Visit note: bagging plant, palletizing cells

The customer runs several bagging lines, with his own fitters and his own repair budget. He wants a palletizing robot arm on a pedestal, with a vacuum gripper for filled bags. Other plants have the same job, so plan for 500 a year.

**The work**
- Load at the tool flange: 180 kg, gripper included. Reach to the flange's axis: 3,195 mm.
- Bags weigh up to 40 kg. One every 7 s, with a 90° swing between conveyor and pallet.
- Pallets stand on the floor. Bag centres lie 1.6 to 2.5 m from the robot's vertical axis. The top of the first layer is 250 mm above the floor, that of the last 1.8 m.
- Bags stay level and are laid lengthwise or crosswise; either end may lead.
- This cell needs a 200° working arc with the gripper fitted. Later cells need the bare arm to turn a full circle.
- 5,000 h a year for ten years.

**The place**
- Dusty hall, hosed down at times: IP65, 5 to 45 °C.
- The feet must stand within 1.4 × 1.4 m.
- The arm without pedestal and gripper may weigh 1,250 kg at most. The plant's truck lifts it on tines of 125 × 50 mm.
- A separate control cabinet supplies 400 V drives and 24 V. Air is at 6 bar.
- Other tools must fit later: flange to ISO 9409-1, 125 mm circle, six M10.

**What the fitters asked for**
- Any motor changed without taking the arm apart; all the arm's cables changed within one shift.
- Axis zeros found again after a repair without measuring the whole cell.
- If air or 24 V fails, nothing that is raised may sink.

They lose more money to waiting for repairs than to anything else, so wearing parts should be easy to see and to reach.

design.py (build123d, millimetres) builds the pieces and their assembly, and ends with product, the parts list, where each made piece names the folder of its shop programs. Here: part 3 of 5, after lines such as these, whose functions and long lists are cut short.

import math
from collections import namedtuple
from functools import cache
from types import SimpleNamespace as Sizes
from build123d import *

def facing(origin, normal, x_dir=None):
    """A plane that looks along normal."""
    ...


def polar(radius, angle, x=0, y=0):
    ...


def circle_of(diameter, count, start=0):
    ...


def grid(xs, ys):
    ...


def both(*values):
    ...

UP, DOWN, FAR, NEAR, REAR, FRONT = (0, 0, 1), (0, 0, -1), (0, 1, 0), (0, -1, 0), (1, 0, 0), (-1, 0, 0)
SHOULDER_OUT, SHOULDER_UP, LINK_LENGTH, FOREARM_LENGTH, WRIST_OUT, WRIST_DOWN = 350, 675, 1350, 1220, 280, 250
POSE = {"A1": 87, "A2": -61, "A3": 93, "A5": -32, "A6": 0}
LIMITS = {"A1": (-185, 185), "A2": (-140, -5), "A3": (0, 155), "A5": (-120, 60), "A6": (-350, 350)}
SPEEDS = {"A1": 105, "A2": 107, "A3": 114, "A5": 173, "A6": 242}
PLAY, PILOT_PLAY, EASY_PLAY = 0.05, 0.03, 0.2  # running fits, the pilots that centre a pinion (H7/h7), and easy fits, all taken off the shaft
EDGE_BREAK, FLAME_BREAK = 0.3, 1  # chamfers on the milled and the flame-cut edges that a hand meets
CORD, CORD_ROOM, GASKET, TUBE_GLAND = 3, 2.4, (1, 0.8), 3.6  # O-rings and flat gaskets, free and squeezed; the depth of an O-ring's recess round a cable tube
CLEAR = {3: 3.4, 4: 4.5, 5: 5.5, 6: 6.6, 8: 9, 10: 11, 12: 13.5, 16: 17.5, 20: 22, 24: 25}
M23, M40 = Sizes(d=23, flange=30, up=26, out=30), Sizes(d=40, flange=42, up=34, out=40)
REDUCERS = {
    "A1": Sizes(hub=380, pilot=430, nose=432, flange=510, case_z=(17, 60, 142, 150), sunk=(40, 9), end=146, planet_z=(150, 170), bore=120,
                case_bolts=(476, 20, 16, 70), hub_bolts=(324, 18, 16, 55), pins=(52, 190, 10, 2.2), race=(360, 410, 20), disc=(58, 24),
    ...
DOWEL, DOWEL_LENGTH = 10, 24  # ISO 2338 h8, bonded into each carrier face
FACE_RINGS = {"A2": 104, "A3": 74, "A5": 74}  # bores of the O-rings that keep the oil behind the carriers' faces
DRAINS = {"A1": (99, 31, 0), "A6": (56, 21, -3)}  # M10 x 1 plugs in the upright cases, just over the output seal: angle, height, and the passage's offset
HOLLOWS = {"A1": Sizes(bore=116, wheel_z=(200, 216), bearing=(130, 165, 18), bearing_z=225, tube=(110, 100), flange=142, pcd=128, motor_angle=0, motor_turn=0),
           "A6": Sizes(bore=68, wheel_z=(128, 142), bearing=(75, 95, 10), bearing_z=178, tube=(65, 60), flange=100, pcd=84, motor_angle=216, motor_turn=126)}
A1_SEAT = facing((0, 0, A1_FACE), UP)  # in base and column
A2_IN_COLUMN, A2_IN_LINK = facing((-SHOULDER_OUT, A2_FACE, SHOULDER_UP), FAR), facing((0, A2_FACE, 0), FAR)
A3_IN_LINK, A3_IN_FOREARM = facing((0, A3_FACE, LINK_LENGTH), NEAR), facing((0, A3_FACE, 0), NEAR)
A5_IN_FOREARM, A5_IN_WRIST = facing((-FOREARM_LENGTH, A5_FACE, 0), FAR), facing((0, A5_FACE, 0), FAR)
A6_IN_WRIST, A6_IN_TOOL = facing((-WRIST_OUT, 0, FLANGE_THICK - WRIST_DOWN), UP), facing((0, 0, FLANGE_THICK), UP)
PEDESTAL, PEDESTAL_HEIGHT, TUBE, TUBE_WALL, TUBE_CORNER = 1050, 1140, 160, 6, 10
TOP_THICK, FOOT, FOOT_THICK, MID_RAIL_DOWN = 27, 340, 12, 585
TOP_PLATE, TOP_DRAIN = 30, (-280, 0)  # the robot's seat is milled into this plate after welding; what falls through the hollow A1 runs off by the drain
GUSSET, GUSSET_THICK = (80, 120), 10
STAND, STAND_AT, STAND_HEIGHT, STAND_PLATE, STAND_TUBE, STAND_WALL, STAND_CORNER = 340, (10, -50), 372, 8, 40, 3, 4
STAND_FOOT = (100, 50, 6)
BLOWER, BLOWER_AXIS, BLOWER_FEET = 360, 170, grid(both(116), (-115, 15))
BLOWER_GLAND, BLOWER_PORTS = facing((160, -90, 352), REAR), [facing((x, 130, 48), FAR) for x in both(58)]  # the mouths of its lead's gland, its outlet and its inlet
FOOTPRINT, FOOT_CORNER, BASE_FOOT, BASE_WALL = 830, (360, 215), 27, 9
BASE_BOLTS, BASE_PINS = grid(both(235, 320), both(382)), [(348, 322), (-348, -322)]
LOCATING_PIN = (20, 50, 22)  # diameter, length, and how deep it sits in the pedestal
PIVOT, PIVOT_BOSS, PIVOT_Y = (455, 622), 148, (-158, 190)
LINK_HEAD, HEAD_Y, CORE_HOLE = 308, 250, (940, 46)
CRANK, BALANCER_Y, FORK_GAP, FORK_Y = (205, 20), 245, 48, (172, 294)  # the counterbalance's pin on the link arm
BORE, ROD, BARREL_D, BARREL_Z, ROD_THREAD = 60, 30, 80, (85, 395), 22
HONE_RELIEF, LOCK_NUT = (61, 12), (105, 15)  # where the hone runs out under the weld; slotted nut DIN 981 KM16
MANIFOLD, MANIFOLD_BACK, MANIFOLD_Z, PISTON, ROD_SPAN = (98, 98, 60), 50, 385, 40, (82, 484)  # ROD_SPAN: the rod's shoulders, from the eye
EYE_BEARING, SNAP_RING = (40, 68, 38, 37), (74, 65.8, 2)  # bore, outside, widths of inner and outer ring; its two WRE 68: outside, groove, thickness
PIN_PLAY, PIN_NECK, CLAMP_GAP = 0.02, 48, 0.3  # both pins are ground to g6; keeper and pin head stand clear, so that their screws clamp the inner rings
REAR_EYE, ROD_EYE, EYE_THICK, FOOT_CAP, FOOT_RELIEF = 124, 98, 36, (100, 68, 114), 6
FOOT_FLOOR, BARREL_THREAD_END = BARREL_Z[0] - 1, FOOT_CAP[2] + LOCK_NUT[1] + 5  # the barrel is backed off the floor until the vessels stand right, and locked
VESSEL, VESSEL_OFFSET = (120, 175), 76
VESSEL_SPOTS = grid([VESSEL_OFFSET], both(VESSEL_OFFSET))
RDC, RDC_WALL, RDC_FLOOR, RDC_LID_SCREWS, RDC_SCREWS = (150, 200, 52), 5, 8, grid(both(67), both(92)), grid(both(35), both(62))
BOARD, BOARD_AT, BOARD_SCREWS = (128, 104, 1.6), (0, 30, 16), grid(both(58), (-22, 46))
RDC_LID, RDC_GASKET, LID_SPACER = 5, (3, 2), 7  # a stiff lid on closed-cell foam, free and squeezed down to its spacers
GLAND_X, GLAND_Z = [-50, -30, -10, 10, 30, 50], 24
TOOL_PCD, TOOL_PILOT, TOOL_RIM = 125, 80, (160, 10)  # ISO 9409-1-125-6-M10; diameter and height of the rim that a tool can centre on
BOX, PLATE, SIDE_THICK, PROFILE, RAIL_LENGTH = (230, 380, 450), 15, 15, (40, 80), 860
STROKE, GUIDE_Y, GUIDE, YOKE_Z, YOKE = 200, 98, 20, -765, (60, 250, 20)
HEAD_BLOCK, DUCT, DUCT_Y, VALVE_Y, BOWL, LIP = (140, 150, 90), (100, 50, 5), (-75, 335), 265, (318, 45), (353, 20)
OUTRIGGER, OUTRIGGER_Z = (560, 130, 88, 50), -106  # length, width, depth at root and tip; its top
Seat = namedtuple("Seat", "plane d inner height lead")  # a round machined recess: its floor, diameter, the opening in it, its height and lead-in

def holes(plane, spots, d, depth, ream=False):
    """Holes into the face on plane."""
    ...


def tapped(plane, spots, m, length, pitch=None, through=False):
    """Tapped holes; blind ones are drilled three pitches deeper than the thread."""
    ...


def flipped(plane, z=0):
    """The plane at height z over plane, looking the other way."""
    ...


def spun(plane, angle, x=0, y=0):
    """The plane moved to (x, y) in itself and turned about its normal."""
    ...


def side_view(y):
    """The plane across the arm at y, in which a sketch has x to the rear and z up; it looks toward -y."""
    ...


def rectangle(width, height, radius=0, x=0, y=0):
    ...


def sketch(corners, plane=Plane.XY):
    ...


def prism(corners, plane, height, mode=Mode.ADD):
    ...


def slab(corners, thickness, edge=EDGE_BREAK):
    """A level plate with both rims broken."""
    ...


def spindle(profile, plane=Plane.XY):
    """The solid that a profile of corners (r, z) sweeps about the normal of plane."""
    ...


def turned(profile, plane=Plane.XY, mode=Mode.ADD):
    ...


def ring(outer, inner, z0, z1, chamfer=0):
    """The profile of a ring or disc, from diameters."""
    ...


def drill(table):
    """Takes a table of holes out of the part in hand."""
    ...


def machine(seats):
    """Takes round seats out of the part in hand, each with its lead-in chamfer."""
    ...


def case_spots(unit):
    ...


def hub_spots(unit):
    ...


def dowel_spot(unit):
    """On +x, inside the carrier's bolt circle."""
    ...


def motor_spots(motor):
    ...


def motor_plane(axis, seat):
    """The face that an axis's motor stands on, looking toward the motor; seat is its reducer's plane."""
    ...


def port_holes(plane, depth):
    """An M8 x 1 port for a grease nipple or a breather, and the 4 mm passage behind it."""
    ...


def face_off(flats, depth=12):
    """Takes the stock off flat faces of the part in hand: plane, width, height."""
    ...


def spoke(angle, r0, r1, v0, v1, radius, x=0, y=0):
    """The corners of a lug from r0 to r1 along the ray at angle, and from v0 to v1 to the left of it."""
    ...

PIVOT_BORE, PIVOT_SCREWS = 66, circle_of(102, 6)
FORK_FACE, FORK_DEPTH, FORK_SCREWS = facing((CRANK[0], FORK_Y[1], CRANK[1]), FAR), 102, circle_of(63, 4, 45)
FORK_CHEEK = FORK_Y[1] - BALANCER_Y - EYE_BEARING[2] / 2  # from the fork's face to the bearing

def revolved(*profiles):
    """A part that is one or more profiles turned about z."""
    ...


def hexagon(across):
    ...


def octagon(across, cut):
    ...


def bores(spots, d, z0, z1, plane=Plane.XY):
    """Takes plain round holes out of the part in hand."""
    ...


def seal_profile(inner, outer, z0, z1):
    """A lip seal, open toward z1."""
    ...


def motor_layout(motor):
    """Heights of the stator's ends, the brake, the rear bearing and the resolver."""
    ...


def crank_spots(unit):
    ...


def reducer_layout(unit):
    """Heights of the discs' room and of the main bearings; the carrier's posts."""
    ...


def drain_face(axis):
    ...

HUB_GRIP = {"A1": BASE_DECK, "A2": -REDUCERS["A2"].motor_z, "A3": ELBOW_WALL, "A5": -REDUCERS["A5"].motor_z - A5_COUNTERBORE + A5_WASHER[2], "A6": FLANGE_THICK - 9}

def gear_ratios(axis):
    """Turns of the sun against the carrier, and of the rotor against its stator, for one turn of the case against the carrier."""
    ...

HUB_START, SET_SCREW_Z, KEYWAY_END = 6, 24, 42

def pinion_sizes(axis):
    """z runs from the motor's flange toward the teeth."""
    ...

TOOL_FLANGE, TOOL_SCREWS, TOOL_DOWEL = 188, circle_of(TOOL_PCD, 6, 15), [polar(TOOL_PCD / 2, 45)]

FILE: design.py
def make_resolver_lid():
    with BuildPart() as lid:
        prism(rectangle(*RDC[:2], 8), Plane.XY, RDC_LID)
        bores(RDC_LID_SCREWS, CLEAR[4] + 0.5, 0, RDC_LID)
    return lid.part


def make_resolver_gasket():
    with BuildPart() as gasket:
        prism(rectangle(*RDC[:2], 8), Plane.XY, RDC_GASKET[0])
        prism(rectangle(RDC[0] - 14, RDC[1] - 14, 28), Plane.XY, RDC_GASKET[0], Mode.SUBTRACT)
        bores(RDC_LID_SCREWS, LID_SPACER, 0, RDC_GASKET[0])
    return gasket.part


DATA_Y = 9.2 - BOARD[1] / 2  # the data socket's first row of pins
DATA_PEGS = [(GLAND_X[5] + x, DATA_Y - 4.32) for x in both(2.35)]  # Molex Micro-Fit 43045-0800


def make_resolver_board():
    with BuildPart() as board:
        prism(rectangle(*BOARD[:2]), Plane.XY, BOARD[2])
        bores(BOARD_SCREWS, 3.2, 0, BOARD[2])
        bores(DATA_PEGS, 3, 0, BOARD[2])
    return board.part


def make_cable_gland():
    with BuildPart() as gland:
        turned([(0, -8), (6, -8), (6, 5), (7.5, 5), (7.5, 20, 3), (0, 20)])
        prism(hexagon(15), Plane.XY, 3.5)
        bores([(0, 0)], 5.5, -8, 20)
    return gland.part



REAR_EYE_OUTLINE = [(-REAR_EYE / 2, -REAR_EYE / 2, REAR_EYE / 2), (REAR_EYE / 2, -REAR_EYE / 2, REAR_EYE / 2), (REAR_EYE / 2, 14, 40), (40, FOOT_CAP[1]), (-40, FOOT_CAP[1]), (-REAR_EYE / 2, 14, 40)]
ROD_EYE_OUTLINE = [(ROD_EYE / 2, ROD_EYE / 2, ROD_EYE / 2), (-ROD_EYE / 2, ROD_EYE / 2, ROD_EYE / 2), (-ROD_EYE / 2, -10, 40), (-22, -ROD_SPAN[0]), (22, -ROD_SPAN[0]), (ROD_EYE / 2, -10, 40)]
EYE_SEAT, EYE_RECESS = 28, 78  # the width between the snap rings, and the recess for each


def eye_seats():
    """The N7 seat, and a recess from each side."""
    deep = (EYE_THICK - EYE_SEAT) / 2
    return [Seat(Plane.XY.offset(EYE_SEAT / 2), EYE_RECESS, 0, deep, 0), Seat(Plane.XY.offset(-EYE_SEAT / 2 - 1), EYE_BEARING[1] - 0.03, 0, EYE_SEAT + 1, 0.5),
            Seat(flipped(Plane.XY, -EYE_SEAT / 2), EYE_RECESS, 0, deep, 0)]


def eye(corners):
    """Adds a plate with the seat for a roller bearing; the rod's way is +y."""
    prism(corners, Plane.XY.offset(-EYE_THICK / 2), EYE_THICK)
    machine(eye_seats())


EYE_NIPPLE = facing((REAR_EYE / 2, 0, 0), REAR)


def rear_eye_holes():
    return port_holes(EYE_NIPPLE, (REAR_EYE - EYE_BEARING[1]) / 2 + 1)


def make_rear_eye():
    with BuildPart() as rear_eye:
        eye(REAR_EYE_OUTLINE)
        drill(rear_eye_holes())
    return rear_eye.part


def rod_eye_holes():
    return tapped(facing((0, -ROD_SPAN[0], 0), NEAR), [(0, 0)], ROD_THREAD, ROD_END + 3, 1.5)


def make_rod_eye():
    with BuildPart() as rod_eye:
        eye(ROD_EYE_OUTLINE)
        drill(rod_eye_holes())
    return rod_eye.part


def barrel_foot_profile():
    d, z0, z1 = FOOT_CAP
    r, floor = BARREL_D / 2, FOOT_FLOOR
    return [(0, z0), (d / 2 - 1, z0), (d / 2, z0 + 1), (d / 2, z1 - 1), (d / 2 - 1, z1), (r, z1), (r, floor + FOOT_RELIEF), (r + 0.5, floor + FOOT_RELIEF), (r + 0.5, floor), (0, floor)]


BREATHER, BREATHER_AT = facing((-FOOT_CAP[0] / 2, 0, (FOOT_CAP[1] + FOOT_FLOOR) / 2), FRONT), 24


def barrel_foot_holes():
    """The way from the room behind the piston to its filter."""
    return port_holes(BREATHER, FOOT_CAP[0] / 2 - BREATHER_AT + 2) + holes(Plane.XY.offset(FOOT_FLOOR), [(-BREATHER_AT, 0)], 5, FOOT_FLOOR - BREATHER.origin.Z + 2.5)


def make_barrel_foot():
    with BuildPart() as foot:
        turned(barrel_foot_profile())
        drill(barrel_foot_holes())
    return foot.part


def balancer_barrel_profile():
    tube, (relief, length), top = ring(BARREL_D, BORE, *BARREL_Z, 1), HONE_RELIEF, BARREL_Z[1]
    return [*tube[:4], (relief / 2, top), (relief / 2, top - length), (BORE / 2, top - length - 2), (BORE / 2, BARREL_Z[0] + 3), tube[-1]]


def make_balancer_barrel():
    return revolved(balancer_barrel_profile())


# The gland goes in from the barrel's side, so the oil's 36 kN press it onto a shoulder; a circlip holds it while there is no pressure
GLAND_BODY, GLAND_NOSE, GLAND_AT = (52, 30), (45, 52), 24  # diameter and end of each, from its face in the oil; how deep that face lies in the manifold
# From the barrel's side: diameter and depth of its socket, the oil chamber, the gland's seat and the bore for its nose
MANIFOLD_BORES = [(BARREL_D + 0.1, 10), (GLAND_BODY[0] + 3, GLAND_AT), (GLAND_BODY[0], GLAND_AT + GLAND_BODY[1]), (GLAND_NOSE[0] + 1, MANIFOLD[2] + 0.3)]
VESSEL_FACE = flipped(Plane.XY, 1)
MANIFOLD_OUTLINE = [(x, y * side, r) for side in (-1, 1) for x, y, r in ((-MANIFOLD_BACK, 22, 48), (26, MANIFOLD[1], 20), (*MANIFOLD[:2], 8))[::-side]]
MANIFOLD_ENDS = [facing((VESSEL_OFFSET, MANIFOLD[1], 18), FAR), facing((MANIFOLD[0], 0, 18), REAR), facing((VESSEL_OFFSET, -MANIFOLD[1], 18), NEAR)]


def manifold_seats():
    depths = [0] + [depth for _, depth in MANIFOLD_BORES]
    return [*(Seat(flipped(Plane.XY, depth), d, 0, depth - above, 0.8 * (d == GLAND_BODY[0])) for (d, depth), above in zip(MANIFOLD_BORES, depths)),
            *(Seat(spun(VESSEL_FACE, 0, *spot), 38, 0, VESSEL_FACE.origin.Z, 0) for spot in VESSEL_SPOTS)]


def manifold_holes():
    return ([h._replace(depth=18) for h in tapped(VESSEL_FACE, VESSEL_SPOTS, 18, 14.5, 1.5)]
            + [h._replace(depth=depth) for end, depth in zip(MANIFOLD_ENDS, (MANIFOLD[1] + 8, MANIFOLD[0] - 22, MANIFOLD[1] - 7)) for h in tapped(end, [(0, 0)], 12, 13, 1.5)])


def make_manifold():
    with BuildPart() as manifold:
        prism(MANIFOLD_OUTLINE, Plane.XY, MANIFOLD[2])
        machine(manifold_seats())
        drill(manifold_holes())
    return manifold.part


# From the oil outward: the guide bush, which so runs in oil; the rod seal with its back-up ring, in a closed groove; the wiper. Grooves: diameter, from, to
ROD_BUSH, GLAND_BORE, BACK_UP = (34, 15), ROD + EASY_PLAY, 1.5
SEAL_GROOVE, WIPER_GROOVE, WIPER_LIP = (40, 18, 28), (38, 45, 50), 36
GLAND_GROOVE, CIRCLIP_GROOVE = (GLAND_BODY[0] - 2 * CORD_ROOM, 8, 12), (42.5, 36.1, 37.95)  # for its O-ring, and for DIN 471 45 x 1.75
CUFF, BAND = (10, 1), (7, 0.6)  # width and thickness of the bellows' cuffs, and of their clamps


def grooved(r, *grooves):
    """The corners of grooves in a wall of radius r, with z rising."""
    return [corner for d, z0, z1 in grooves for corner in ((r, z0), (d / 2, z0), (d / 2, z1), (r, z1))]

def rod_gland_profile():
    (body, step), (nose, end), (seat, deep) = GLAND_BODY, GLAND_NOSE, ROD_BUSH
    r, n, bore = (body - PLAY) / 2, nose / 2, GLAND_BORE / 2
    outside = [(r - 1, 0), (r, 2), *grooved(r, GLAND_GROOVE), (r, step - 0.5), (r - 0.5, step), (n, step), *grooved(n, CIRCLIP_GROOVE), (n, end - 1), (n - 1, end)]
    inside = [(seat / 2 + 0.5, 0), (seat / 2, 1), (seat / 2, deep), (bore, deep), *grooved(bore, SEAL_GROOVE, WIPER_GROOVE)[:-1], (WIPER_LIP / 2, WIPER_GROOVE[2]), (WIPER_LIP / 2, end)]
    return outside + inside[::-1]


def make_rod_gland():
    return revolved(rod_gland_profile())


# Piston and eye are drawn onto the rod's shoulders with 190 N m. Its 60 kN press on them with 260 MPa, and keep both joints shut under the greatest pull
ROD_LENGTH, ROD_END, ROD_RELIEF = ROD_SPAN[1] - ROD_SPAN[0], 27, (19.7, 5, 1)  # between its shoulders, and of each end; relief DIN 76: diameter, width, radius
ROD_FLATS = (24, 32, 26, 7)  # across, length of the cut, its middle from the eye's shoulder, and its end radius: they stay under the bellows, and never reach the wiper


def piston_rod_profile():
    """z is 0 at the piston's shoulder; both ends are threaded M22 x 1.5. It is ground with room for its chrome."""
    r, m, (neck, relief, radius) = ROD / 2 - PLAY, ROD_THREAD / 2, ROD_RELIEF
    end = [(0, -ROD_END), (m - 1.5, -ROD_END), (m, 1.5 - ROD_END), (m, -relief), (neck / 2, -relief, radius), (neck / 2, 0, radius), (r - 1, 0), (r, 2)]
    return end + [(x, ROD_LENGTH - z, *rounding) for x, z, *rounding in end[::-1]]


def piston_rod_flats():
    across, length, back, _ = ROD_FLATS
    return [(facing((x, -ROD / 3, ROD_LENGTH - back), FAR), across, length) for x in both(across)]


def make_piston_rod():
    with BuildPart() as rod:
        turned(piston_rod_profile())
        for plane, width, length in piston_rod_flats():
            prism(rectangle(width, length, ROD_FLATS[3]), plane, ROD, Mode.SUBTRACT)
    return rod.part


PISTON_GROOVE, PISTON_PLAY = (50, 15, 24.5), 0.3
GUIDE_RING, GUIDE_RINGS_Z = (1.5, 5.6), (5, 29.4)  # they keep the piston off the bore
PISTON_GROOVES = sorted([PISTON_GROOVE, *((BORE - PLAY - 2 * GUIDE_RING[0], z, z + GUIDE_RING[1]) for z in GUIDE_RINGS_Z)], key=lambda groove: groove[1])
PISTON_FLOOR, SOCKET_GROOVE = 28, (33.1, 32, 34.65)  # the floor of the socket that centres it on the rod, and the groove for an O-ring


def piston_profile():
    """Its O-ring lies on the ground rod, between the oil and the thread."""
    r, m, socket = (BORE - PISTON_PLAY) / 2, ROD_THREAD / 2, ROD / 2
    return [(socket + 0.5, PISTON), (socket, PISTON - 1), *grooved(socket, SOCKET_GROOVE)[::-1], (socket, PISTON_FLOOR), (m, PISTON_FLOOR), (m, 0),
            (r - 1, 0), (r, 2), *grooved(r, *PISTON_GROOVES), (r, PISTON - 2), (r - 1, PISTON)]


def piston_holes():
    """For a pin spanner."""
    return holes(flipped(Plane.XY), circle_of(40, 4), 6, 8)


def make_piston():
    with BuildPart() as piston:
        turned(piston_profile())
        drill(piston_holes())
    return piston.part


PIN_FLANGE, KEEPER, KEEPER_SCREWS = (126, 16), (52, 8), circle_of(22, 4, 45)
PIN_FILLETS = (16, 0.6)  # at the flange and at the journal
PIN_SHOULDER = BALANCER_Y - PIVOT_Y[1] - EYE_BEARING[2] / 2
PIN_END = PIN_SHOULDER + EYE_BEARING[2] - CLAMP_GAP


def rear_pin_profile():
    """z is 0 on the face of the column's boss."""
    spigot, journal, (flange, thick), shoulder = (PIVOT_BORE - 0.03) / 2, (EYE_BEARING[0] - PIN_PLAY) / 2, PIN_FLANGE, PIN_SHOULDER
    return [(0, -44), (spigot - 1, -44), (spigot, -43), (spigot, 0), (flange / 2 - 1, 0), (flange / 2, 1), (flange / 2, thick - 1), (flange / 2 - 1, thick),
            (PIN_NECK / 2, thick, PIN_FILLETS[0]), (PIN_NECK / 2, shoulder), (journal, shoulder, PIN_FILLETS[1]), (journal, PIN_END - 1), (journal - 1, PIN_END), (0, PIN_END)]


def rear_pin_holes():
    return holes(Plane.XY.offset(PIN_FLANGE[1]), PIVOT_SCREWS, CLEAR[12], PIN_FLANGE[1]) + tapped(Plane.XY.offset(PIN_END), KEEPER_SCREWS, 6, 15)


def make_rear_pin():
    with BuildPart() as pin:
        turned(rear_pin_profile())
        drill(rear_pin_holes())
    return pin.part


def keeper_holes():
    return holes(Plane.XY.offset(KEEPER[1]), KEEPER_SCREWS, CLEAR[6], KEEPER[1])


def make_keeper():
    with BuildPart() as keeper:
        turned(ring(KEEPER[0], 0, 0, KEEPER[1]))
        drill(keeper_holes())
    return keeper.part


PIN_HEAD, PIN_STEP = (78, 8), -FORK_CHEEK - CLAMP_GAP


def front_pin_profile():
    """z is 0 under its head. Its neck fits the fork's outer cheek, and presses the bearing against the inner one."""
    journal, neck, (d, thick) = (EYE_BEARING[0] - PIN_PLAY) / 2, (PIN_NECK - PIN_PLAY) / 2, PIN_HEAD
    return [(0, 2 - FORK_DEPTH), (journal - 1, 2 - FORK_DEPTH), (journal, 4 - FORK_DEPTH), (journal, PIN_STEP, PIN_FILLETS[1]), (neck - 0.5, PIN_STEP), (neck, PIN_STEP + 1), (neck, 0),
            (d / 2, 0), (d / 2, thick - 1), (d / 2 - 1, thick), (0, thick)]


def front_pin_holes():
    """Its screws, and the grease's way from the nipple in its head to the groove in the bearing's bore."""
    head, down = Plane.XY.offset(PIN_HEAD[1]), EYE_BEARING[2] / 2 - PIN_STEP
    return holes(head, FORK_SCREWS, CLEAR[6], PIN_HEAD[1]) + port_holes(head, PIN_HEAD[1] + down + 3) + holes(facing((0, EYE_BEARING[0] / 2, -down), FAR), [(0, 0)], 3, EYE_BEARING[0] / 2)


def make_front_pin():
    with BuildPart() as pin:
        turned(front_pin_profile())
        drill(front_pin_holes())
    return pin.part


ROLLERS, INNER_RIB = (60, 2, 14), 50  # each row's outside, and where it begins and ends from the middle


def make_eye_bearing_inner():
    """Both rings have a grease groove and two holes."""
    bore, _, width, _ = EYE_BEARING
    r, half = bore / 2, width / 2
    side = [(r + 0.8, 2), (r, 2.5), (r, half - 0.8), (r + 0.8, half), (INNER_RIB / 2, half), *grooved(INNER_RIB / 2, ROLLERS)[::-1]]
    with BuildPart() as inner:
        turned(side + [(radius, -z) for radius, z in side[::-1]])
        bores([(0, 0)], 3, -bore, bore, Plane.XZ)
    return inner.part


def make_eye_bearing_outer():
    """With its middle rib, both seals, and the grooves for the snap rings."""
    _, outside, _, width = EYE_BEARING
    r, half, race, rib = outside / 2, width / 2, (ROLLERS[0] + PLAY) / 2, ROLLERS[1] - PLAY
    side = [(r - 0.8, 2.2), (r, 2.2), *grooved(r, (SNAP_RING[1], EYE_SEAT / 2 - 0.6, EYE_SEAT / 2 + SNAP_RING[2] + PLAY)), (r, half - 0.5), (r - 0.5, half),
            (race, half), *grooved(race, (INNER_RIB + 0.4, half - 3, half - 1))[::-1], (race, rib), (race - 2, rib)]
    with BuildPart() as outer:
        turned(side + [(radius, -z) for radius, z in side[::-1]])
        bores([(0, 0)], 3, -outside, outside, Plane.YZ)
    return outer.part


def make_grease_nipple():
    with BuildPart() as nipple:
        turned([(1, -5.5), (4, -5.5), (4, 3), (2.4, 5), (2.4, 6.5), (3.25, 7.5), (2, 10), (1, 10)])
        prism(hexagon(9), Plane.XY, 3)
        bores([(0, 0)], 2, 0, 3)
    return nipple.part


def make_breather():
    with BuildPart() as breather:
        turned([(0, -6), (4, -6), (4, 0), (5, 0), (5, 4), (4, 15), (0, 15)])
        prism(hexagon(12), Plane.XY, 4)
        bores([(0, 0)], 4, -6, 12)
        bores([(0, 9)], 2, -6, 6, Plane.XZ)  # its pores
    return breather.part


def make_lock_nut():
    d, width = LOCK_NUT
    with BuildPart() as nut:
        turned(ring(d, BARREL_D, 0, width, 1))
        for angle in range(0, 360, 90):
            prism(spoke(angle, d / 2 - 3.5, d, -4, 4, 0), Plane.XY, width, Mode.SUBTRACT)
    return nut.part


def make_split_ring(outer, inner, width, gap=0.5):
    """A guide, back-up or snap ring."""
    with BuildPart() as split:
        turned(ring(outer, inner, 0, width))
        prism(spoke(0, 0, outer, *both(gap / 2), 0), Plane.XY, width, Mode.SUBTRACT)
    return split.part


def make_circlip():
    r, thick = CIRCLIP_GROOVE[0] / 2, 1.75
    with BuildPart() as clip:
        turned(ring(2 * r + 8, 2 * r, 0, thick))
        prism(spoke(0, r, r + 6.7, -8, 8, 2), Plane.XY, thick)
        prism(spoke(0, 0, 2 * r, -1.5, 1.5, 0), Plane.XY, thick, Mode.SUBTRACT)
        bores(grid([r + 3.7], both(4.7)), 2.5, 0, thick)
    return clip.part


def make_rod_bush():
    """Pressed in, its bore closes to 30.01, which leaves 0.07 round the chromed rod."""
    return revolved(ring(ROD_BUSH[0] + 0.07, ROD + 0.08, 0, ROD_BUSH[1], 0.4))


def make_cup_seal(inner, outer, groove):
    """It fills its groove but for the back-up ring at its heel and 0.5 at its lips."""
    return revolved(seal_profile(inner, outer, 0, groove[2] - groove[1] - BACK_UP - 0.5))


def make_rod_wiper():
    (d, z0, z1), lip = WIPER_GROOVE, ROD / 2 - 0.45
    return revolved([(d / 2 + 0.2, z0), (d / 2 + 0.2, z1), (WIPER_LIP / 2 - 0.2, z1), (lip + 1, z1 + 3), (lip, z1 + 3), (lip, z1 + 2), (lip + 1.2, z1), (lip + 1.2, z0)])


def make_filling_valve():
    with BuildPart() as valve:
        turned([(0, -10), (6, -10), (6, 12), (0, 12)])
        prism(hexagon(17), Plane.XY, 6)
    return valve.part


def make_boss_cap():
    r = PIVOT_BORE / 2
    return revolved([(0, 1), (r - 2, 1), (r - 2, -9), (r - 1, -9), (r + 0.02, -7), (r + 0.02, 0), (38, 0), (38, 4, 3), (0, 4)])


def make_core_plug():
    r = CORE_HOLE[1] / 2
    return revolved([(0, -2), (r - 3, -2), (r - 3, -8), (r - 1, -8), (r + 0.5, -6), (r + 0.5, 0, 1), (0, 0)])


def make_accumulator():
    d, length = VESSEL
    return revolved([(4, 20), (4, -12), (9, -12), (9, 0), (18, 0), (18, 20), (d / 2, 32, 42), (d / 2, length - 26, 42), (14, length - 14), (14, length), (0, length), (0, 20)])


def make_pressure_gauge():
    with BuildPart() as gauge:
        turned([(0, -10), (6, -10), (6, 0), (9, 0), (9, 22), (0, 22)])
        turned(ring(50, 0, -12, 12, 2), facing((0, 0, 42), FAR))
    return gauge.part


def make_bellows(length, folds=14):
    """From its cuff on the gland's nose to that on the rod."""
    (cuff, wall), nose, rod = CUFF, GLAND_NOSE[0] / 2, ROD / 2 - PLAY
    step = (length - 2 * cuff - 4) / folds
    ridge = [(20 + 12 * (k % 2), cuff + 2 + step * k / 2) for k in range(1, 2 * folds + 1)]
    inside = [(nose, 0), (nose, cuff + 2), *ridge, (rod, length - cuff), (rod, length)]
    return revolved(inside + [(r + wall, z) for r, z in inside[::-1]])


def make_ear_clamp(d):
    """It squeezes a cuff of the bellows onto that diameter."""
    (width, thick), bore = BAND, d + 1.6 * CUFF[1]
    with BuildPart() as clamp:
        turned(ring(bore + 2 * thick, 0, -width / 2, width / 2))
        prism(spoke(0, 0, bore / 2 + 4, -4, 4, 1), Plane.XY.offset(-width / 2), width)
        bores([(0, 0)], bore, -width, width)
    return clamp.part


# ---------------------------------------------------------------------------------------------- pedestal and blower

LEG_AT, LEG_LENGTH, RAIL_SPAN = (PEDESTAL - TUBE) / 2, PEDESTAL_HEIGHT - TOP_THICK - FOOT_THICK, PEDESTAL - 2 * TUBE
ANCHORS = grid(both(FOOT / 2 - 40), both(FOOT / 2 - 40))


def box_tube(width, height, wall, radius, length):
    with BuildPart() as tube:
        prism(rectangle(width, height, radius), Plane.XY, length)
        prism(rectangle(width - 2 * wall, height - 2 * wall, max(radius - wall, 0)), Plane.XY, length, Mode.SUBTRACT)
    return tube.part


def make_pedestal_leg():
    return box_tube(TUBE, TUBE, TUBE_WALL, TUBE_CORNER, LEG_LENGTH)


def make_pedestal_rail():
    return box_tube(TUBE, TUBE, TUBE_WALL, TUBE_CORNER, RAIL_SPAN)


TOP_OUTLINE, TOP_SEAT = rectangle(PEDESTAL, PEDESTAL, TUBE_CORNER), (Plane.XY.offset(TOP_THICK), FOOTPRINT + 20, FOOTPRINT + 20)
TOP_HOSE_CLAMP = facing((230, PEDESTAL / 2, TOP_PLATE / 2), FAR)  # in the plate's far edge


def pedestal_top_holes():
    seat = TOP_SEAT[0]
    return (tapped(seat, BASE_BOLTS, 24, TOP_THICK, through=True) + holes(seat, BASE_PINS, LOCATING_PIN[0], TOP_THICK, ream=True) + holes(seat, [TOP_DRAIN], 21, TOP_THICK)
            + tapped(TOP_HOSE_CLAMP, [(0, 0)], 8, 13))


def make_pedestal_top():
    with BuildPart() as plate:
        slab(TOP_OUTLINE, TOP_PLATE, FLAME_BREAK)
        face_off([TOP_SEAT])
        drill(pedestal_top_holes())
    return plate.part


def make_locating_pin(sword=False):
    """The sword pin bears only across the line of the pins, which is x, so their pitch is free."""
    d, length, sunk = LOCATING_PIN
    with BuildPart() as pin:
        turned(ring(d - 0.03, 0, 0, length, 2))
        for side in both(1) * sword:
            prism([(side * x, y) for x, y in ((2, d / 2), (7.5, 0), (2, -d / 2), (d, -d / 2), (d, d / 2))], Plane.XY.offset(sunk), length, Mode.SUBTRACT)
    return pin.part


FOOT_OUTLINE, FOOT_HOLES, FOOT_HOLE = rectangle(FOOT, FOOT, 10), ANCHORS + [(0, 0)], 24


def make_pedestal_foot():
    with BuildPart() as foot:
        slab(FOOT_OUTLINE, FOOT_THICK)
        bores(FOOT_HOLES, FOOT_HOLE, 0, FOOT_THICK)
    return foot.part


def make_gusset():
    out, up = GUSSET
    with BuildPart() as gusset:
        prism([(12, 0), (out, 0), (out, 15), (15, up), (0, up), (0, 12)], Plane.XY, GUSSET_THICK)
    return gusset.part


STAND_LEG, STAND_RAIL = STAND_HEIGHT - STAND_PLATE - STAND_FOOT[2], STAND - 2 * STAND_TUBE


def make_stand_leg():
    return box_tube(STAND_TUBE, STAND_TUBE, STAND_WALL, STAND_CORNER, STAND_LEG)


def make_stand_rail():
    return box_tube(STAND_TUBE, STAND_TUBE, STAND_WALL, STAND_CORNER, STAND_RAIL)


def make_stand_foot():
    """The leg stands on the origin, and an M10 anchor goes through the hole"""
    length, width, thick = STAND_FOOT
    with BuildPart() as foot:
        prism(rectangle(length, width, 5, (width - length) / 2), Plane.XY, thick)
        bores([(width - length, 0)], 12, 0, thick)
    return foot.part


STAND_OUTLINE = rectangle(STAND, STAND, 4)


def stand_plate_holes():
    return tapped(Plane.XY.offset(STAND_PLATE), BLOWER_FEET, 8, STAND_PLATE, through=True)


def make_stand_plate():
    with BuildPart() as plate:
        slab(STAND_OUTLINE, STAND_PLATE)
        drill(stand_plate_holes())
    return plate.part


def make_blower():
    """A side-channel blower: ribbed ring housing in front, finned motor behind, terminal box on top, two silencers below."""
    r, axis = BLOWER / 2, facing((0, -STAND / 2, BLOWER_AXIS), NEAR)
    with BuildPart() as blower:
        turned([(0, -300), (88, -300, 20), (88, -230), (80, -230), (80, 4), (r - 8, 4, 20), (r - 8, 34), (r, 34), (r, 46), (r - 8, 46), (r - 8, 84, 26), (r - 62, 84, 22), (r - 62, 58), (46, 58), (40, 82, 6), (0, 82)], axis)
        add([Solid.extrude(sketch([(r - 58, 50), (r - 2, 40), (r - 2, 90, 28), (r - 58, 90, 8)], Plane(spun(axis, angle).location * Plane.XZ.offset(-2).location)), spun(axis, angle).y_dir * -4) for angle in range(5, 360, 10)])
        add([Solid.extrude(sketch(spoke(angle, 36, r - 56, -3, 3, 0), axis.offset(55)), (0, -20, 0)) for angle in range(0, 360, 30)])
        add([Solid.extrude(sketch(spoke(angle, 76, 92, -2, 2, 0), axis.offset(-220)), (0, -200, 0)) for angle in range(-30, 211, 15)])
        lid, lid_screws = spun(Plane.XY.offset(BLOWER_AXIS + 190), 0, 0, -70), grid(both(53), both(53))
        prism(rectangle(120, 120, 12), lid.offset(-130), 130)
        prism(rectangle(117, 117, 11), lid, 2)  # the lid's gasket
        prism(rectangle(124, 124, 12), lid.offset(2), 18)
        add([spindle([(0, -40), (10, -30), (10, 20), (5, 20), (5, 24, 2), (0, 24)], spun(lid, 0, *spot)) for spot in lid_screws])
        turned([(0, -160), (26, -160), (26, -50), (32, -50), (32, -25), (20, -25), (20, 0), (0, 0)], BLOWER_GLAND)
        add([spindle([(0, -310), (44, -310), (44, -50), (25, -50), (25, 0), (22, 0), (22, -200), (0, -200)], port) for port in BLOWER_PORTS])
        prism(rectangle(260, 180, 10, 0, -50), Plane.XY, 8)
        bores(BLOWER_FEET, CLEAR[8], 0, 8)
    return blower.part


# ---------------------------------------------------------------------------------------------- gripper

BEAM_LENGTH, SIDE_HEIGHT = BOX[1] - 2 * SIDE_THICK, BOX[2] - 2 * PLATE
BEAM_X, BEAM_Z, RAIL_Z = (BOX[0] - PROFILE[0]) / 2, (-PLATE - PROFILE[1] / 2, PLATE - BOX[2] + 1.5 * PROFILE[1]), PLATE - BOX[2] + PROFILE[1] / 2
EDGE_X = (-55, 0, 55)
EDGE_SCREWS = grid(EDGE_X, both((BOX[1] - SIDE_THICK) / 2))
BEAM_SCREWS, SLOT_SCREWS = grid(both(BEAM_X), [z + dz for z in BEAM_Z for dz in both(20)]), grid(both(BEAM_X), [RAIL_Z + dz for dz in both(20)])
ROOT_SCREWS, TERMINAL_SCREWS = grid(both(95), (-120, -180)), grid(both(50), [-235])
CYLINDER, CYLINDER_SCREWS, BUSH_SCREWS = (75, 121 + STROKE), grid(both(28.25), both(28.25)), circle_of(46, 4, 45)  # ISO 15552, bore 63; flanged plain bushings 20 x 32 x 80
YOKE_SCREWS, HEAD_SCREWS, VALVE_SCREWS = grid(both(18), both(52)), grid(both(36), both(50)), grid(both(36), both(42))
VACUUM_BORE, GUIDE_LENGTH, GROMMET, GROMMET_AT = 44, 420, (18, 9), (50, 115)


def profile_section(closed=False):
    """A 40 x 80 profile with 8 mm slots: its outline and its hollows. The beams have their wide faces closed."""
    groove = lambda u, v: [(u - 4.1, v), (u - 4.1, v - 4.5), (u - 10, v - 4.5), (u - 10, v - 7), (u - 5, v - 12.5), (u + 5, v - 12.5), (u + 10, v - 7), (u + 10, v - 4.5), (u + 4.1, v - 4.5), (u + 4.1, v)]
    opposite = lambda corners: [(-x, -y) for x, y in corners]
    slots = [[(v, u) for u, v in groove(at, 20)] for at in (-20, 20)]
    half = [(20, -38), *([] if closed else slots[0] + slots[1]), (20, 38), (18, 40), *((-u, v) for u, v in groove(0, 40)), (-18, 40)]
    middle = [(16, -7), (16, 7), (10, 7), (5, 12), (-5, 12), (-10, 7), (-16, 7), (-16, -7), (-10, -7), (-5, -12), (5, -12), (10, -7)]
    chambers = [corners[2:-2] for corners in slots if closed] + [[(11.5, y), (18, y), (18, y + 6.5), (11.5, y + 6.5)] for y in (-38, 31.5)]
    return half + opposite(half), [middle, *chambers, *map(opposite, chambers)]


def profile_bar(length, closed=False):
    shape, hollows = profile_section(closed)
    prism(shape, Plane.XY, length)
    for hollow in hollows:
        prism(hollow, Plane.XY, length, Mode.SUBTRACT)


def gripper_beam_holes():
    return [h for end in (flipped(Plane.XY), Plane.XY.offset(BEAM_LENGTH)) for h in tapped(end, grid([0], both(20)), 8, 22)]


def make_gripper_beam():
    with BuildPart() as beam:
        profile_bar(BEAM_LENGTH, closed=True)
        drill(gripper_beam_holes())
    return beam.part


def make_gripper_rail():
    with BuildPart() as rail:
        profile_bar(RAIL_LENGTH)
    return rail.part


def make_slot_nut():
    with BuildPart() as nut:
        prism([(-3.9, -1), (-3.9, -4.5), (-9, -4.5), (-9, -7), (-5, -11), (5, -11), (9, -7), (9, -4.5), (3.9, -4.5), (3.9, -1)], Plane.YZ.offset(-10), 20)
        bores([(0, 0)], 8, -12, 0)
    return nut.part


CENTRING_RING = (66, 13.8, 6)  # bore, length, and how deep it sits in the adapter plate


def adapter_plate_seats():
    bore, _, depth = CENTRING_RING
    return [Seat(Plane.XY.offset(-0.3), bore, 0, PLATE + 0.3, 0), Seat(Plane.XY.offset(PLATE - depth), TOOL_PILOT, bore, depth, 0.5)]


def adapter_plate_holes():
    top = Plane.XY.offset(PLATE)
    return holes(top, TOOL_SCREWS, CLEAR[10], PLATE) + holes(top, TOOL_DOWEL, DOWEL, PLATE, ream=True) + holes(top, EDGE_SCREWS, CLEAR[6], PLATE)


def make_adapter_plate():
    with BuildPart() as plate:
        slab(rectangle(*BOX[:2]), PLATE)
        machine(adapter_plate_seats())
        drill(adapter_plate_holes())
    return plate.part


def centring_ring_profile():
    return ring(TOOL_PILOT - PLAY, CENTRING_RING[0], 0, CENTRING_RING[1], 1)


def make_centring_ring():
    return revolved(centring_ring_profile())


def guide_plate_seats():
    return [Seat(facing((0, y, -0.5), UP), d, 0, PLATE + 0.5, 0.5) for y, d in ((0, 45), (-GUIDE_Y, 32), (GUIDE_Y, 32))]


def guide_plate_holes():
    top = Plane.XY.offset(PLATE)
    return (holes(top, EDGE_SCREWS, CLEAR[6], PLATE) + holes(top, CYLINDER_SCREWS, CLEAR[8], PLATE) + holes(top, [GROMMET_AT], GROMMET[0], PLATE)
            + [h for y in both(GUIDE_Y) for h in tapped(spun(top, 0, 0, y), BUSH_SCREWS, 5, PLATE, through=True)])


def make_grommet():
    r, i = GROMMET[0] / 2, GROMMET[1] / 2
    return revolved([(r, 0), (r, PLATE), (r + 3, PLATE), (r + 3, PLATE + 3), (i + 1.5, PLATE + 3), (i, PLATE), (i, 3), (i + 1.5, 0)])


def make_guide_plate():
    with BuildPart() as plate:
        slab(rectangle(*BOX[:2]), PLATE)
        machine(guide_plate_seats())
        drill(guide_plate_holes())
    return plate.part


SIDE_OUTLINE = rectangle(BOX[0], SIDE_HEIGHT, 0, 0, -BOX[2] / 2)


def side_plate_holes():
    """The plate lies with its outer face up; y is the gripper's z."""
    face = Plane.XY.offset(SIDE_THICK)
    edges = (facing((0, -PLATE, SIDE_THICK / 2), FAR), facing((0, PLATE - BOX[2], SIDE_THICK / 2), NEAR))
    return (holes(face, BEAM_SCREWS + SLOT_SCREWS, CLEAR[8], SIDE_THICK) + tapped(face, ROOT_SCREWS, 8, SIDE_THICK, through=True) + holes(face, TERMINAL_SCREWS, CLEAR[5], SIDE_THICK)
            + [h for edge in edges for h in tapped(edge, grid(EDGE_X, [0]), 6, 18)])


def make_side_plate():
    with BuildPart() as plate:
        slab(SIDE_OUTLINE, SIDE_THICK)
        drill(side_plate_holes())
    return plate.part


AIR_THREAD, AIR_PORTS = (16.66, 1.337), [facing((-CYLINDER[0] / 2, 0, z), FRONT) for z in (18, CYLINDER[1] - 18)]  # G3/8, under and over the piston
SWITCH, SWITCH_SLOT = (6, 30, 6), (18, 3)  # a cylinder switch; its slot's place beside the middle of a face, and depth
CYLINDER_FACES = [Plane(Rot(0, 0, turn) * side_view(2 - CYLINDER[0] / 2).location) for turn in (0, 90, 180)]
SWITCH_SEATS = [spun(CYLINDER_FACES[2].offset(-SWITCH_SLOT[1]), *lie) for lie in zip((0, 180), both(-SWITCH_SLOT[0]), (60, 60 + STROKE))]  # over the piston's magnet at both ends
THROTTLE_MOUTH, PILOT_MOUTH = (32, 0, 16), (24, 0, 38)


def make_throttle(check=False):
    """A banjo that throttles the air on its way out; with check, a poppet over it shuts the port until a pilot line opens it."""
    top = PILOT_MOUTH[2] + 8 if check else THROTTLE_MOUTH[2] + 12
    with BuildPart() as valve:
        turned([(0, -9), (AIR_THREAD[0] / 2, -9), (AIR_THREAD[0] / 2, 0), (11, 0), (11, top), (3, top), (3, top + 9), (6, top + 9), (6, top + 14, 1), (0, top + 14)])
        prism(hexagon(19), Plane.XY.offset(top), 5)
        for (x, _, z), d in ((THROTTLE_MOUTH, 13), (PILOT_MOUTH, 10))[:1 + check]:
            turned(ring(d, 0, 0, x, 1), facing((0, 0, z), REAR))
    return valve.part


def make_cylinder_switch():
    """Its lead leaves toward +y."""
    with BuildPart() as switch:
        prism(rectangle(*SWITCH[:2], 1), Plane.XY, SWITCH[2])
    return switch.part


def make_air_cylinder():
    size, length = CYLINDER
    with BuildPart() as cylinder:
        for z, height, less in ((0, 36, 0), (36, length - 72, 4), (length - 36, 36, 0)):
            prism(rectangle(size - less, size - less, 9), Plane.XY.offset(z), height)
        turned(ring(45 - 0.1, 0, -28, 2, 1))
        bores([(0, 0)], 63, 40, 40 + STROKE + 40)
        bores([(0, 0)], 20, -28, 40)
        bores(CYLINDER_SCREWS, 8, 0, 18)
        for port in AIR_PORTS:
            bores([(0, 0)], AIR_THREAD[0], -12, 0, port)
        for face, x in grid(CYLINDER_FACES, both(SWITCH_SLOT[0])):
            prism(rectangle(SWITCH[0], length - 72, 0, x, length / 2), face.offset(-SWITCH_SLOT[1]), SWITCH_SLOT[1], Mode.SUBTRACT)
    return cylinder.part


def make_air_piston():
    shoulder = YOKE_Z + BOX[2] - PLATE
    return revolved([(0, shoulder - 40), (8, shoulder - 40), (8, shoulder), (10 - PLAY / 2, shoulder), (10 - PLAY / 2, 40), (31.5 - PLAY, 40), (31.5 - PLAY, 80), (0, 80)])


def make_guide_bushing():
    with BuildPart() as bushing:
        turned([(GUIDE / 2 + PLAY, 0), (30, 0), (30, 8), (16 - PLAY / 2, 8), (16 - PLAY / 2, 80), (GUIDE / 2 + PLAY, 80)])
        bores(BUSH_SCREWS, CLEAR[5], 0, 8)
    return bushing.part


def guide_rod_profile():
    return ring(GUIDE - 0.02, 0, 0, GUIDE_LENGTH, 1)


def guide_rod_holes():
    return tapped(flipped(Plane.XY), [(0, 0)], 10, 20)


def make_guide_rod():
    with BuildPart() as rod:
        turned(guide_rod_profile())
        drill(guide_rod_holes())
    return rod.part


def yoke_holes():
    top = Plane.XY.offset(YOKE[2])
    return holes(top, [(0, 0)], 16.5, YOKE[2]) + holes(top, grid([0], both(GUIDE_Y)), CLEAR[10], YOKE[2]) + holes(top, YOKE_SCREWS, CLEAR[8], YOKE[2])


def make_yoke():
    with BuildPart() as yoke:
        prism(rectangle(*YOKE[:2]), Plane.XY, YOKE[2])
        drill(yoke_holes())
    return yoke.part


NUT_POCKET, SWITCH_PORT = (34, 23), facing((-HEAD_BLOCK[0] / 2, 0, 30), FRONT)


def head_block_seats():
    d, depth = NUT_POCKET
    return [Seat(Plane.XY.offset(HEAD_BLOCK[2] - depth), d, 0, depth, 0)]


def head_block_holes():
    """Screws from above and below, and the way from the duct to the vacuum switch."""
    return (tapped(Plane.XY.offset(HEAD_BLOCK[2]), YOKE_SCREWS, 8, 18) + tapped(flipped(Plane.XY), HEAD_SCREWS, 8, 22) + holes(flipped(Plane.XY), [(0, 0)], 8, 34)
            + [h._replace(depth=HEAD_BLOCK[0] / 2) for h in tapped(SWITCH_PORT, [(0, 0)], 10, 11, 1)])


def make_head_block():
    with BuildPart() as block:
        prism(rectangle(*HEAD_BLOCK[:2]), Plane.XY, HEAD_BLOCK[2])
        machine(head_block_seats())
        drill(head_block_holes())
    return block.part


DUCT_SLEEVE = (14, 9, DUCT[1] + 2 * GASKET[1])  # the head's screws clamp through these, and their length sets the squeeze of both gaskets


def duct_ports():
    _, height, wall = DUCT
    return [Seat(face.offset(-wall - 1), VACUUM_BORE, 0, wall + 1, 0) for face in (flipped(Plane.XY), facing((0, VALVE_Y, height), UP))]


def duct_holes():
    top = Plane.XY.offset(DUCT[1])
    return holes(top, HEAD_SCREWS, DUCT_SLEEVE[0] + 0.5, DUCT[1]) + holes(top, [(0, 0)], 8, DUCT[2]) + tapped(spun(top, 0, 0, VALVE_Y), VALVE_SCREWS, 5, DUCT[2], through=True)


def make_vacuum_duct():
    width, height, wall = DUCT
    with BuildPart() as duct:
        prism(rectangle(width, height, 0, 0, height / 2), side_view(DUCT_Y[1]), DUCT_Y[1] - DUCT_Y[0])
        prism(rectangle(width - 2 * wall, height - 2 * wall, 0, 0, height / 2), side_view(DUCT_Y[1]), DUCT_Y[1] - DUCT_Y[0], Mode.SUBTRACT)
        machine(duct_ports())
        drill(duct_holes())
    return duct.part


def make_duct_sleeve():
    return revolved(ring(*DUCT_SLEEVE[:2], 0, DUCT_SLEEVE[2]))


def make_duct_gasket():
    with BuildPart() as gasket:
        prism(rectangle(DUCT[0], HEAD_BLOCK[1] - 10, 6), Plane.XY, GASKET[0])
        bores([(0, 0)], VACUUM_BORE + 2, 0, GASKET[0])
        bores(HEAD_SCREWS, DUCT_SLEEVE[0], 0, GASKET[0])
    return gasket.part


def make_duct_cap():
    with BuildPart() as cap:
        prism(rectangle(DUCT[0] - 4, DUCT[1] - 4, 2), Plane.XY, 3)
    return cap.part


BOWL_FLOOR, BOWL_LEDGE = 12, (260, 22)  # the ledge for the grid: its bore, and its height over the rim
GRID, GRID_HOLE, GRID_PITCH, GRID_SCREWS = (288, 3), 6, 14, circle_of(272, 6)


def bowl_profile():
    """z is 0 at its rim."""
    r, height, (room, ledge) = BOWL[0] / 2, BOWL[1], BOWL_LEDGE
    return [(VACUUM_BORE / 2, height), (VACUUM_BORE / 2, height - BOWL_FLOOR), (room / 2, height - BOWL_FLOOR), (room / 2, ledge), (GRID[0] / 2 + 0.5, ledge), (r - 10, 0),
            (LIP[0] / 2, 0), (LIP[0] / 2, 5), (r, 5), (r - 4, height - 3), (r - 7, height)]


def bowl_holes():
    return holes(Plane.XY.offset(BOWL[1]), HEAD_SCREWS, CLEAR[8], BOWL_FLOOR) + tapped(flipped(Plane.XY, BOWL_LEDGE[1]), GRID_SCREWS, 5, 12)


def make_suction_bowl():
    with BuildPart() as bowl:
        turned(bowl_profile())
        drill(bowl_holes())
    return bowl.part


def make_suction_grid():
    """Holds the bag's skin 14 off the bowl's floor, so that it cannot shut the port, and keeps torn film out. Its holes have over four times the port's area"""
    (d, thick), rows = GRID, range(-10, 11)
    spots = [(GRID_PITCH * (i + j % 2 / 2), GRID_PITCH * j * math.sin(math.radians(60))) for i, j in grid(rows, rows)]
    with BuildPart() as plate:
        turned(ring(d, 0, 0, thick))
        bores([spot for spot in spots if 2 * math.hypot(*spot) + GRID_HOLE < BOWL_LEDGE[0]], GRID_HOLE, 0, thick)
        bores(GRID_SCREWS, CLEAR[5], 0, thick)
    return plate.part


def make_suction_lip():
    return revolved(ring(LIP[0], BOWL[0] - 20, 0, LIP[1]))


VALVE, SPIGOT_Z = (96, 104, 96), 48


def make_vacuum_valve():
    """Its hose spigot looks toward +x."""
    with BuildPart() as valve:
        prism(rectangle(*VALVE[:2], 6), Plane.XY, 10)
        prism(octagon(VALVE[0], 28), Plane.XY, VALVE[2])
        turned([(0, 0), (31, 0), (31, 70), (25, 70), (25, 105), (0, 105)], facing((0, 0, SPIGOT_Z), REAR))
        bores([(0, 0)], VACUUM_BORE, 0, 74)
        bores([(0, 0)], VACUUM_BORE - 2, 0, 105, facing((0, 0, SPIGOT_Z), REAR))
        bores(VALVE_SCREWS, CLEAR[5], 0, 10)
    return valve.part


def make_valve_actuator():
    with BuildPart() as actuator:
        prism(rectangle(42, 42, 6), Plane.XY, 85)
    return actuator.part


def make_vacuum_switch():
    with BuildPart() as switch:
        turned([(0, -8), (5, -8), (5, 0), (8, 0), (8, 26), (4, 26), (4, 34), (0, 34)])
        prism(hexagon(17), Plane.XY, 6)
    return switch.part


def make_valve_terminal():
    with BuildPart() as terminal:
        prism(rectangle(116, 40, 4), Plane.XY, 8)
        prism(rectangle(84, 70, 3), Plane.XY, 30)
        for x in (-28, 0, 28):
            prism(rectangle(24, 64, 2, x), Plane.XY, 48)
        bores(grid(both(50), [0]), 5, 0, 8)
    return terminal.part


OUTRIGGER_SHEET, ROOT_PLATE, SENSOR_Y, SENSOR_HOLE = 3, (230, 100, 6), (-230, -460), 18.4


def make_outrigger():
    """A channel, open downward, that thins toward its tip; y is 0 at its root and z on its back."""
    (length, width, root, tip), t = OUTRIGGER, OUTRIGGER_SHEET
    half = width / 2
    with BuildPart() as arm:
        prism([(half, -root), (half, 0, 2 * t), (-half, 0, 2 * t), (-half, -root), (t - half, -root), (t - half, -t, t), (half - t, -t, t), (half - t, -root)], side_view(0), length)
        prism([(0, -root), (-length, -tip), (-length, -root - 1), (0, -root - 1)], Plane.YZ.offset(-width), 2 * width, Mode.SUBTRACT)
        bores(grid([0], SENSOR_Y), SENSOR_HOLE, -t, 0)
    return arm.part


def make_outrigger_cap():
    _, width, _, tip = OUTRIGGER
    with BuildPart() as cap:
        prism([(-width / 2, -tip), (width / 2, -tip), (width / 2, 0, 2 * OUTRIGGER_SHEET), (-width / 2, 0, 2 * OUTRIGGER_SHEET)], Plane.XY, OUTRIGGER_SHEET)
    return cap.part


def make_distance_sensor():
    return revolved([(0, -95), (8, -95), (9, -94), (9, 0), (13, 0), (13, 4), (6, 4), (6, 16), (0, 16)])


def make_outrigger_root():
    with BuildPart() as plate:
        prism(rectangle(ROOT_PLATE[0], ROOT_PLATE[1], 3, 0, -150), Plane.XY, ROOT_PLATE[2])
        bores(ROOT_SCREWS, CLEAR[8], 0, ROOT_PLATE[2])
    return plate.part


# ---------------------------------------------------------------------------------------------- where the pieces go, in the order of assembly

FLOOR = Location()
BASE = Pos(0, 0, PEDESTAL_HEIGHT)
COLUMN = BASE * Rot(0, 0, 90 - POSE["A1"])
LINK = COLUMN * Pos(-SHOULDER_OUT, 0, SHOULDER_UP) * Rot(0, -90 - POSE["A2"], 0)
FOREARM = LINK * Pos(0, 0, LINK_LENGTH) * Rot(0, 90 - POSE["A3"], 0)
WRIST = FOREARM * Pos(-FOREARM_LENGTH, 0, 0) * Rot(0, -POSE["A5"], 0)
TOOL = WRIST * Pos(-WRIST_OUT, 0, -WRIST_DOWN) * Rot(0, 0, -POSE["A6"])
BLOWER_AT, OVER = Pos(*STAND_AT, STAND_HEIGHT), Rot(180, 0, 0)

# For each axis: the bodies of carrier and case, the places of both, and which of them the axis moves
AXES = {
    "A1": Sizes(carrier="base", case="column", carrier_at=BASE * A1_SEAT.location, case_at=COLUMN * A1_SEAT.location, moves="column", sense=-1, socket=(-28, 0)),
    "A2": Sizes(carrier="column", case="link arm", carrier_at=COLUMN * A2_IN_COLUMN.location, case_at=LINK * A2_IN_LINK.location, moves="link arm", sense=-1, socket=(28, 222)),
    "A3": Sizes(carrier="link arm", case="forearm", carrier_at=LINK * A3_IN_LINK.location, case_at=FOREARM * A3_IN_FOREARM.location, moves="forearm", sense=1, socket=(28, 200)),
    "A5": Sizes(carrier="wrist", case="forearm", carrier_at=WRIST * A5_IN_WRIST.location, case_at=FOREARM * A5_IN_FOREARM.location, moves="wrist", sense=1, socket=(15, 180)),
    "A6": Sizes(carrier="tool", case="wrist", carrier_at=TOOL * A6_IN_TOOL.location, case_at=WRIST * A6_IN_WRIST.location, moves="tool", sense=1, socket=(15, 180)),
}  # sense: how the case turns against the carrier, about its own z, as the axis's angle rises

PLACES, JOINS, JOINTS, COUPLES, DRIVES, STEPS, HOLDS, TIES, SOCKETS, EARTHS = {}, [], [], [], [], [[]], {}, {}, {}, {}
BODIES = {"base": []}


def point(place, *at):
    return [round(v, 3) for v in (place * Pos(*(at or (0, 0, 0)))).position]


def heading(place, way=UP):
    return [round(v, 6) for v in (place * Pos(*way)).position - place.position]


def on(place, spots, z=0):
    return [place * Pos(*spot, z) for spot in spots]


def put(piece, body, *places):
    """Notes copies of a piece on a body, and gives their names."""
    known = PLACES.setdefault(piece, [])
    names = [f"{piece}-{len(known) + k + 1}" for k in range(len(places))]
    known += places
    BODIES.setdefault(body, []).extend(names)
    return names


def step(names, way, travel):
    STEPS[-1].append({"put": names, "from": way, "travel": travel} if STEPS[-1] else {"put": names})
    return names

def fit(piece, body, *places, way=UP, travel=60, join=None, to=()):
    """One step: copies come in along their own way, and are joined to others."""
    names = step(put(piece, body, *places), heading(places[0], way), travel)
    JOINS.extend([name, other, join] for name in names for other in to)
    return names


def come_round(corner):
    """The last step's copies go this way too, once they are off their place."""
    last = STEPS[-1][-1]
    last["path"] = [list(Vector(last.pop("from")) * last.pop("travel")), list(corner)]


def screw_on(m, length, body, place, spots, z=0):
    return fit(f"Screw M{m}x{length}", body, *on(place, spots, z), travel=length + 5)


def fit_o_ring(bore, body, place, way=UP):
    fit(f"O-ring {bore}x{CORD}", body, place, way=way, travel=15)


def begin_group():
    STEPS.append([])


def end_group(name, way, travel):
    steps = STEPS.pop()
    STEPS[0].append({"group": name, "steps": steps})
    step([f"@{name}"], way, travel)


def hinge(name, parent, place, way=UP, **more):
    JOINTS.append({"name": name, "type": "hinge", "on": parent, "moves": name, "at": point(place), "axis": heading(place, way), **more})


def couple(follower, driver, ratio, between, **more):
    COUPLES.append({"follows": follower, "drive": driver, "ratio": ratio, "between": between, **more})


def meshed(teeth, other_teeth, direction):
    """How a gear must be turned to mesh with one that has a tooth on +x, from which it lies in that direction."""
    return direction + 180 + 180 / teeth + direction * other_teeth / teeth


def case_angle(axis):
    x, y, _ = heading(AXES[axis].carrier_at.inverse() * AXES[axis].case_at, REAR)
    return math.degrees(math.atan2(y, x))


def fit_reducer(axis, leave=()):
    """The reducer goes into the link that holds its case, after the centre gear of a hollow axis."""
    unit, joint = REDUCERS[axis], AXES[axis]
    at, seat, (count, _, _, throw), width = reducer_layout(unit), joint.carrier_at, unit.pins, unit.race[2]
    swing = Rot(0, 0, count * case_angle(axis))
    hinge(axis, joint.carrier if joint.moves == joint.case else joint.case, seat, (0, 0, joint.sense * (1 if joint.moves == joint.case else -1)),
          moves=joint.moves, range=[end - POSE[axis] for end in LIMITS[axis]])
    parts = put(f"{axis} reducer case", joint.case, joint.case_at) + put(f"{axis} reducer carrier", joint.carrier, seat)
    parts += put(f"{axis} main bearing", joint.case, *(seat * Pos(0, 0, z) for z in at.bearings)) + put(f"{axis} output seal", joint.case, seat)
    parts += put(f"{axis} case O-ring", joint.case, seat * Pos(0, 0, at.o_ring))
    parts += put(f"{axis} crank bearing", joint.carrier, *on(seat, crank_spots(unit), at.low - width), *on(seat, crank_spots(unit), at.high))
    for k, crank in enumerate(on(seat, crank_spots(unit)), 1):
        name = f"{axis} crank {k}"
        parts += put(f"{axis} crankshaft", name, crank * swing) + put(f"{axis} planet", name, crank * Rot(0, 0, meshed(*unit.teeth[::-1], 120 * k - 30)))
        hinge(name, joint.carrier, crank * Pos(0, 0, at.low))
    for k, (side, lie) in enumerate(((1, Pos(0, 0, unit.disc[0])), (-1, Pos(0, 0, at.high - 1) * Rot(0, 180, 0))), 1):
        name, shift = f"{axis} disc {k}", Pos(point(swing, side * throw, 0, 0))
        parts += put(f"{axis} cycloid disc", name, seat * shift * lie)
        hinge(name, f"{axis} crank 1", seat * shift * Pos(*crank_spots(unit)[0], lie.position.Z))
        couple(name, axis, -count * joint.sense, [parts[-1], parts[0]], unit=True)
    for k in (1, 2, 3):
        couple(f"{axis} crank {k}", f"{axis} disc 1", -1, [f"{axis} crankshaft-{k}", f"{axis} cycloid disc-1"], unit=True)
    if axis in HOLLOWS:
        hollow, name = HOLLOWS[axis], f"{axis} centre gear"
        upper, lower = seat * Pos(0, 0, hollow.bearing_z), seat * Pos(0, 0, unit.end - hollow.bearing[2])
        begin_group()
        gear = fit(name, name, seat)
        rings = step(put(f"{axis} gear bearing inner", name, upper) + put(f"{axis} gear bearing outer", joint.case, upper), heading(seat), 30)
        JOINS.append([rings[0], gear[0], "press"])
        end_group(name, heading(seat, DOWN), 150)
        parts += put(f"{axis} tube seal", joint.carrier, seat) + put(f"{axis} sun bearing", joint.carrier, lower)
        hinge(name, joint.carrier, lower)
        couple(name, f"{axis} crank 1", -unit.teeth[1] / unit.teeth[0], [gear[0], f"{axis} planet-1"])
    step(parts, heading(seat, DOWN), 130)
    if axis in DRAINS:
        fit_each("Drain plug", joint.case, joint.case_at, [drain_face(axis)], 0.5)
    screw_on(*unit.case_bolts[2:], joint.case, joint.case_at * Pos(0, 0, unit.case_z[1] + unit.sunk[0]) * OVER, [spot for spot in case_spots(unit) if spot not in leave])
    fit("Dowel 10x24", joint.carrier, *on(seat, dowel_spot(unit), 2 - DOWEL_LENGTH / 2), way=DOWN, travel=20, join="glue", to=parts[1:2])


def seal_carrier(axis):
    fit_o_ring(FACE_RINGS[axis], AXES[axis].carrier, AXES[axis].carrier_at * Pos(0, 0, -CORD_ROOM / 2))


def screw_carrier(axis):
    unit, joint = REDUCERS[axis], AXES[axis]
    screw_on(*unit.hub_bolts[2:], joint.carrier, joint.carrier_at * OVER, hub_spots(unit), HUB_GRIP[axis])


def fit_motor(axis):
    """The pinion is keyed to the motor on the bench; then both are rocked into mesh."""
    unit, joint, name = REDUCERS[axis], AXES[axis], f"{axis} rotor"
    motor, (sun, ratio) = unit.motor, gear_ratios(axis)
    body, seat = (joint.carrier, joint.carrier_at) if unit.motor_z < 0 else (joint.case, joint.case_at)
    place, at, shaft = motor_plane(axis, Plane(seat)).location, motor_layout(motor), joint.carrier_at * Pos(0, 0, unit.motor_z)
    if unit.offset:
        direction = HOLLOWS[axis].motor_angle + case_angle(axis)
        shaft *= Pos(*polar(unit.offset[0] * sum(unit.offset[1:]) / 2, direction)) * Rot(0, 0, meshed(*unit.offset[1:], direction))
    shaft *= OVER if unit.motor_z < 0 else Location()
    fit_o_ring(motor.pilot - 2 * CORD, body, place * Pos(0, 0, -4 - CORD_ROOM / 2))
    begin_group()
    stator, rotor = put(f"{motor.name} stator", body, place), put(f"{motor.name} rotor", name, shaft)
    sockets = []
    for size, z in motor.sockets:
        foot = place * spun(facing((motor.body / 2, joint.socket[0], z), REAR), joint.socket[1]).location
        sockets += put(f"{motor.name} power socket" if size is M40 else f"{motor.name} socket", body, foot)
        SOCKETS.setdefault(axis, []).append((sockets[-1], size, foot))
    step(put(f"{motor.name} housing", body, place) + stator + rotor + put(f"{motor.name} bearing", body, *(place * Pos(0, 0, z) for z in at.bearings))
         + put(f"{motor.name} brake", body, place) + put(f"{motor.name} resolver", body, place) + sockets, UP, 0)
    pinion = fit(f"{axis} pinion", name, shaft * OVER)
    fit("Set screw M5x5", name, shaft * OVER * facing((motor.key_top + 5, 0, SET_SCREW_Z), REAR).location, travel=10)
    end_group(f"{axis} motor", heading(place), pinion_sizes(axis).z1 + 60)
    screw_on(motor.m, motor.screw, body, place, motor_spots(motor), motor.thick)
    hinge(name, body, shaft, DOWN if unit.motor_z < 0 else UP)
    if unit.offset:
        couple(name, f"{axis} centre gear", ratio / sun, [pinion[0], f"{axis} centre gear-1"])
    else:
        couple(name, f"{axis} crank 1", ratio / unit.pins[0], [pinion[0], f"{axis} planet-1"])
    through = 0.8 * abs(ratio)  # the gearing passes on four fifths; a reducer bears 2.5 times its rating in starts and stops
    DRIVES.append({"joint": axis, "by": stator + rotor, "rated": round(min(motor.rated * through, unit.rated), -1), "peak": round(min(motor.peak * through, 2.5 * unit.rated), -1),
                   "speed": SPEEDS[axis], "brake": True})
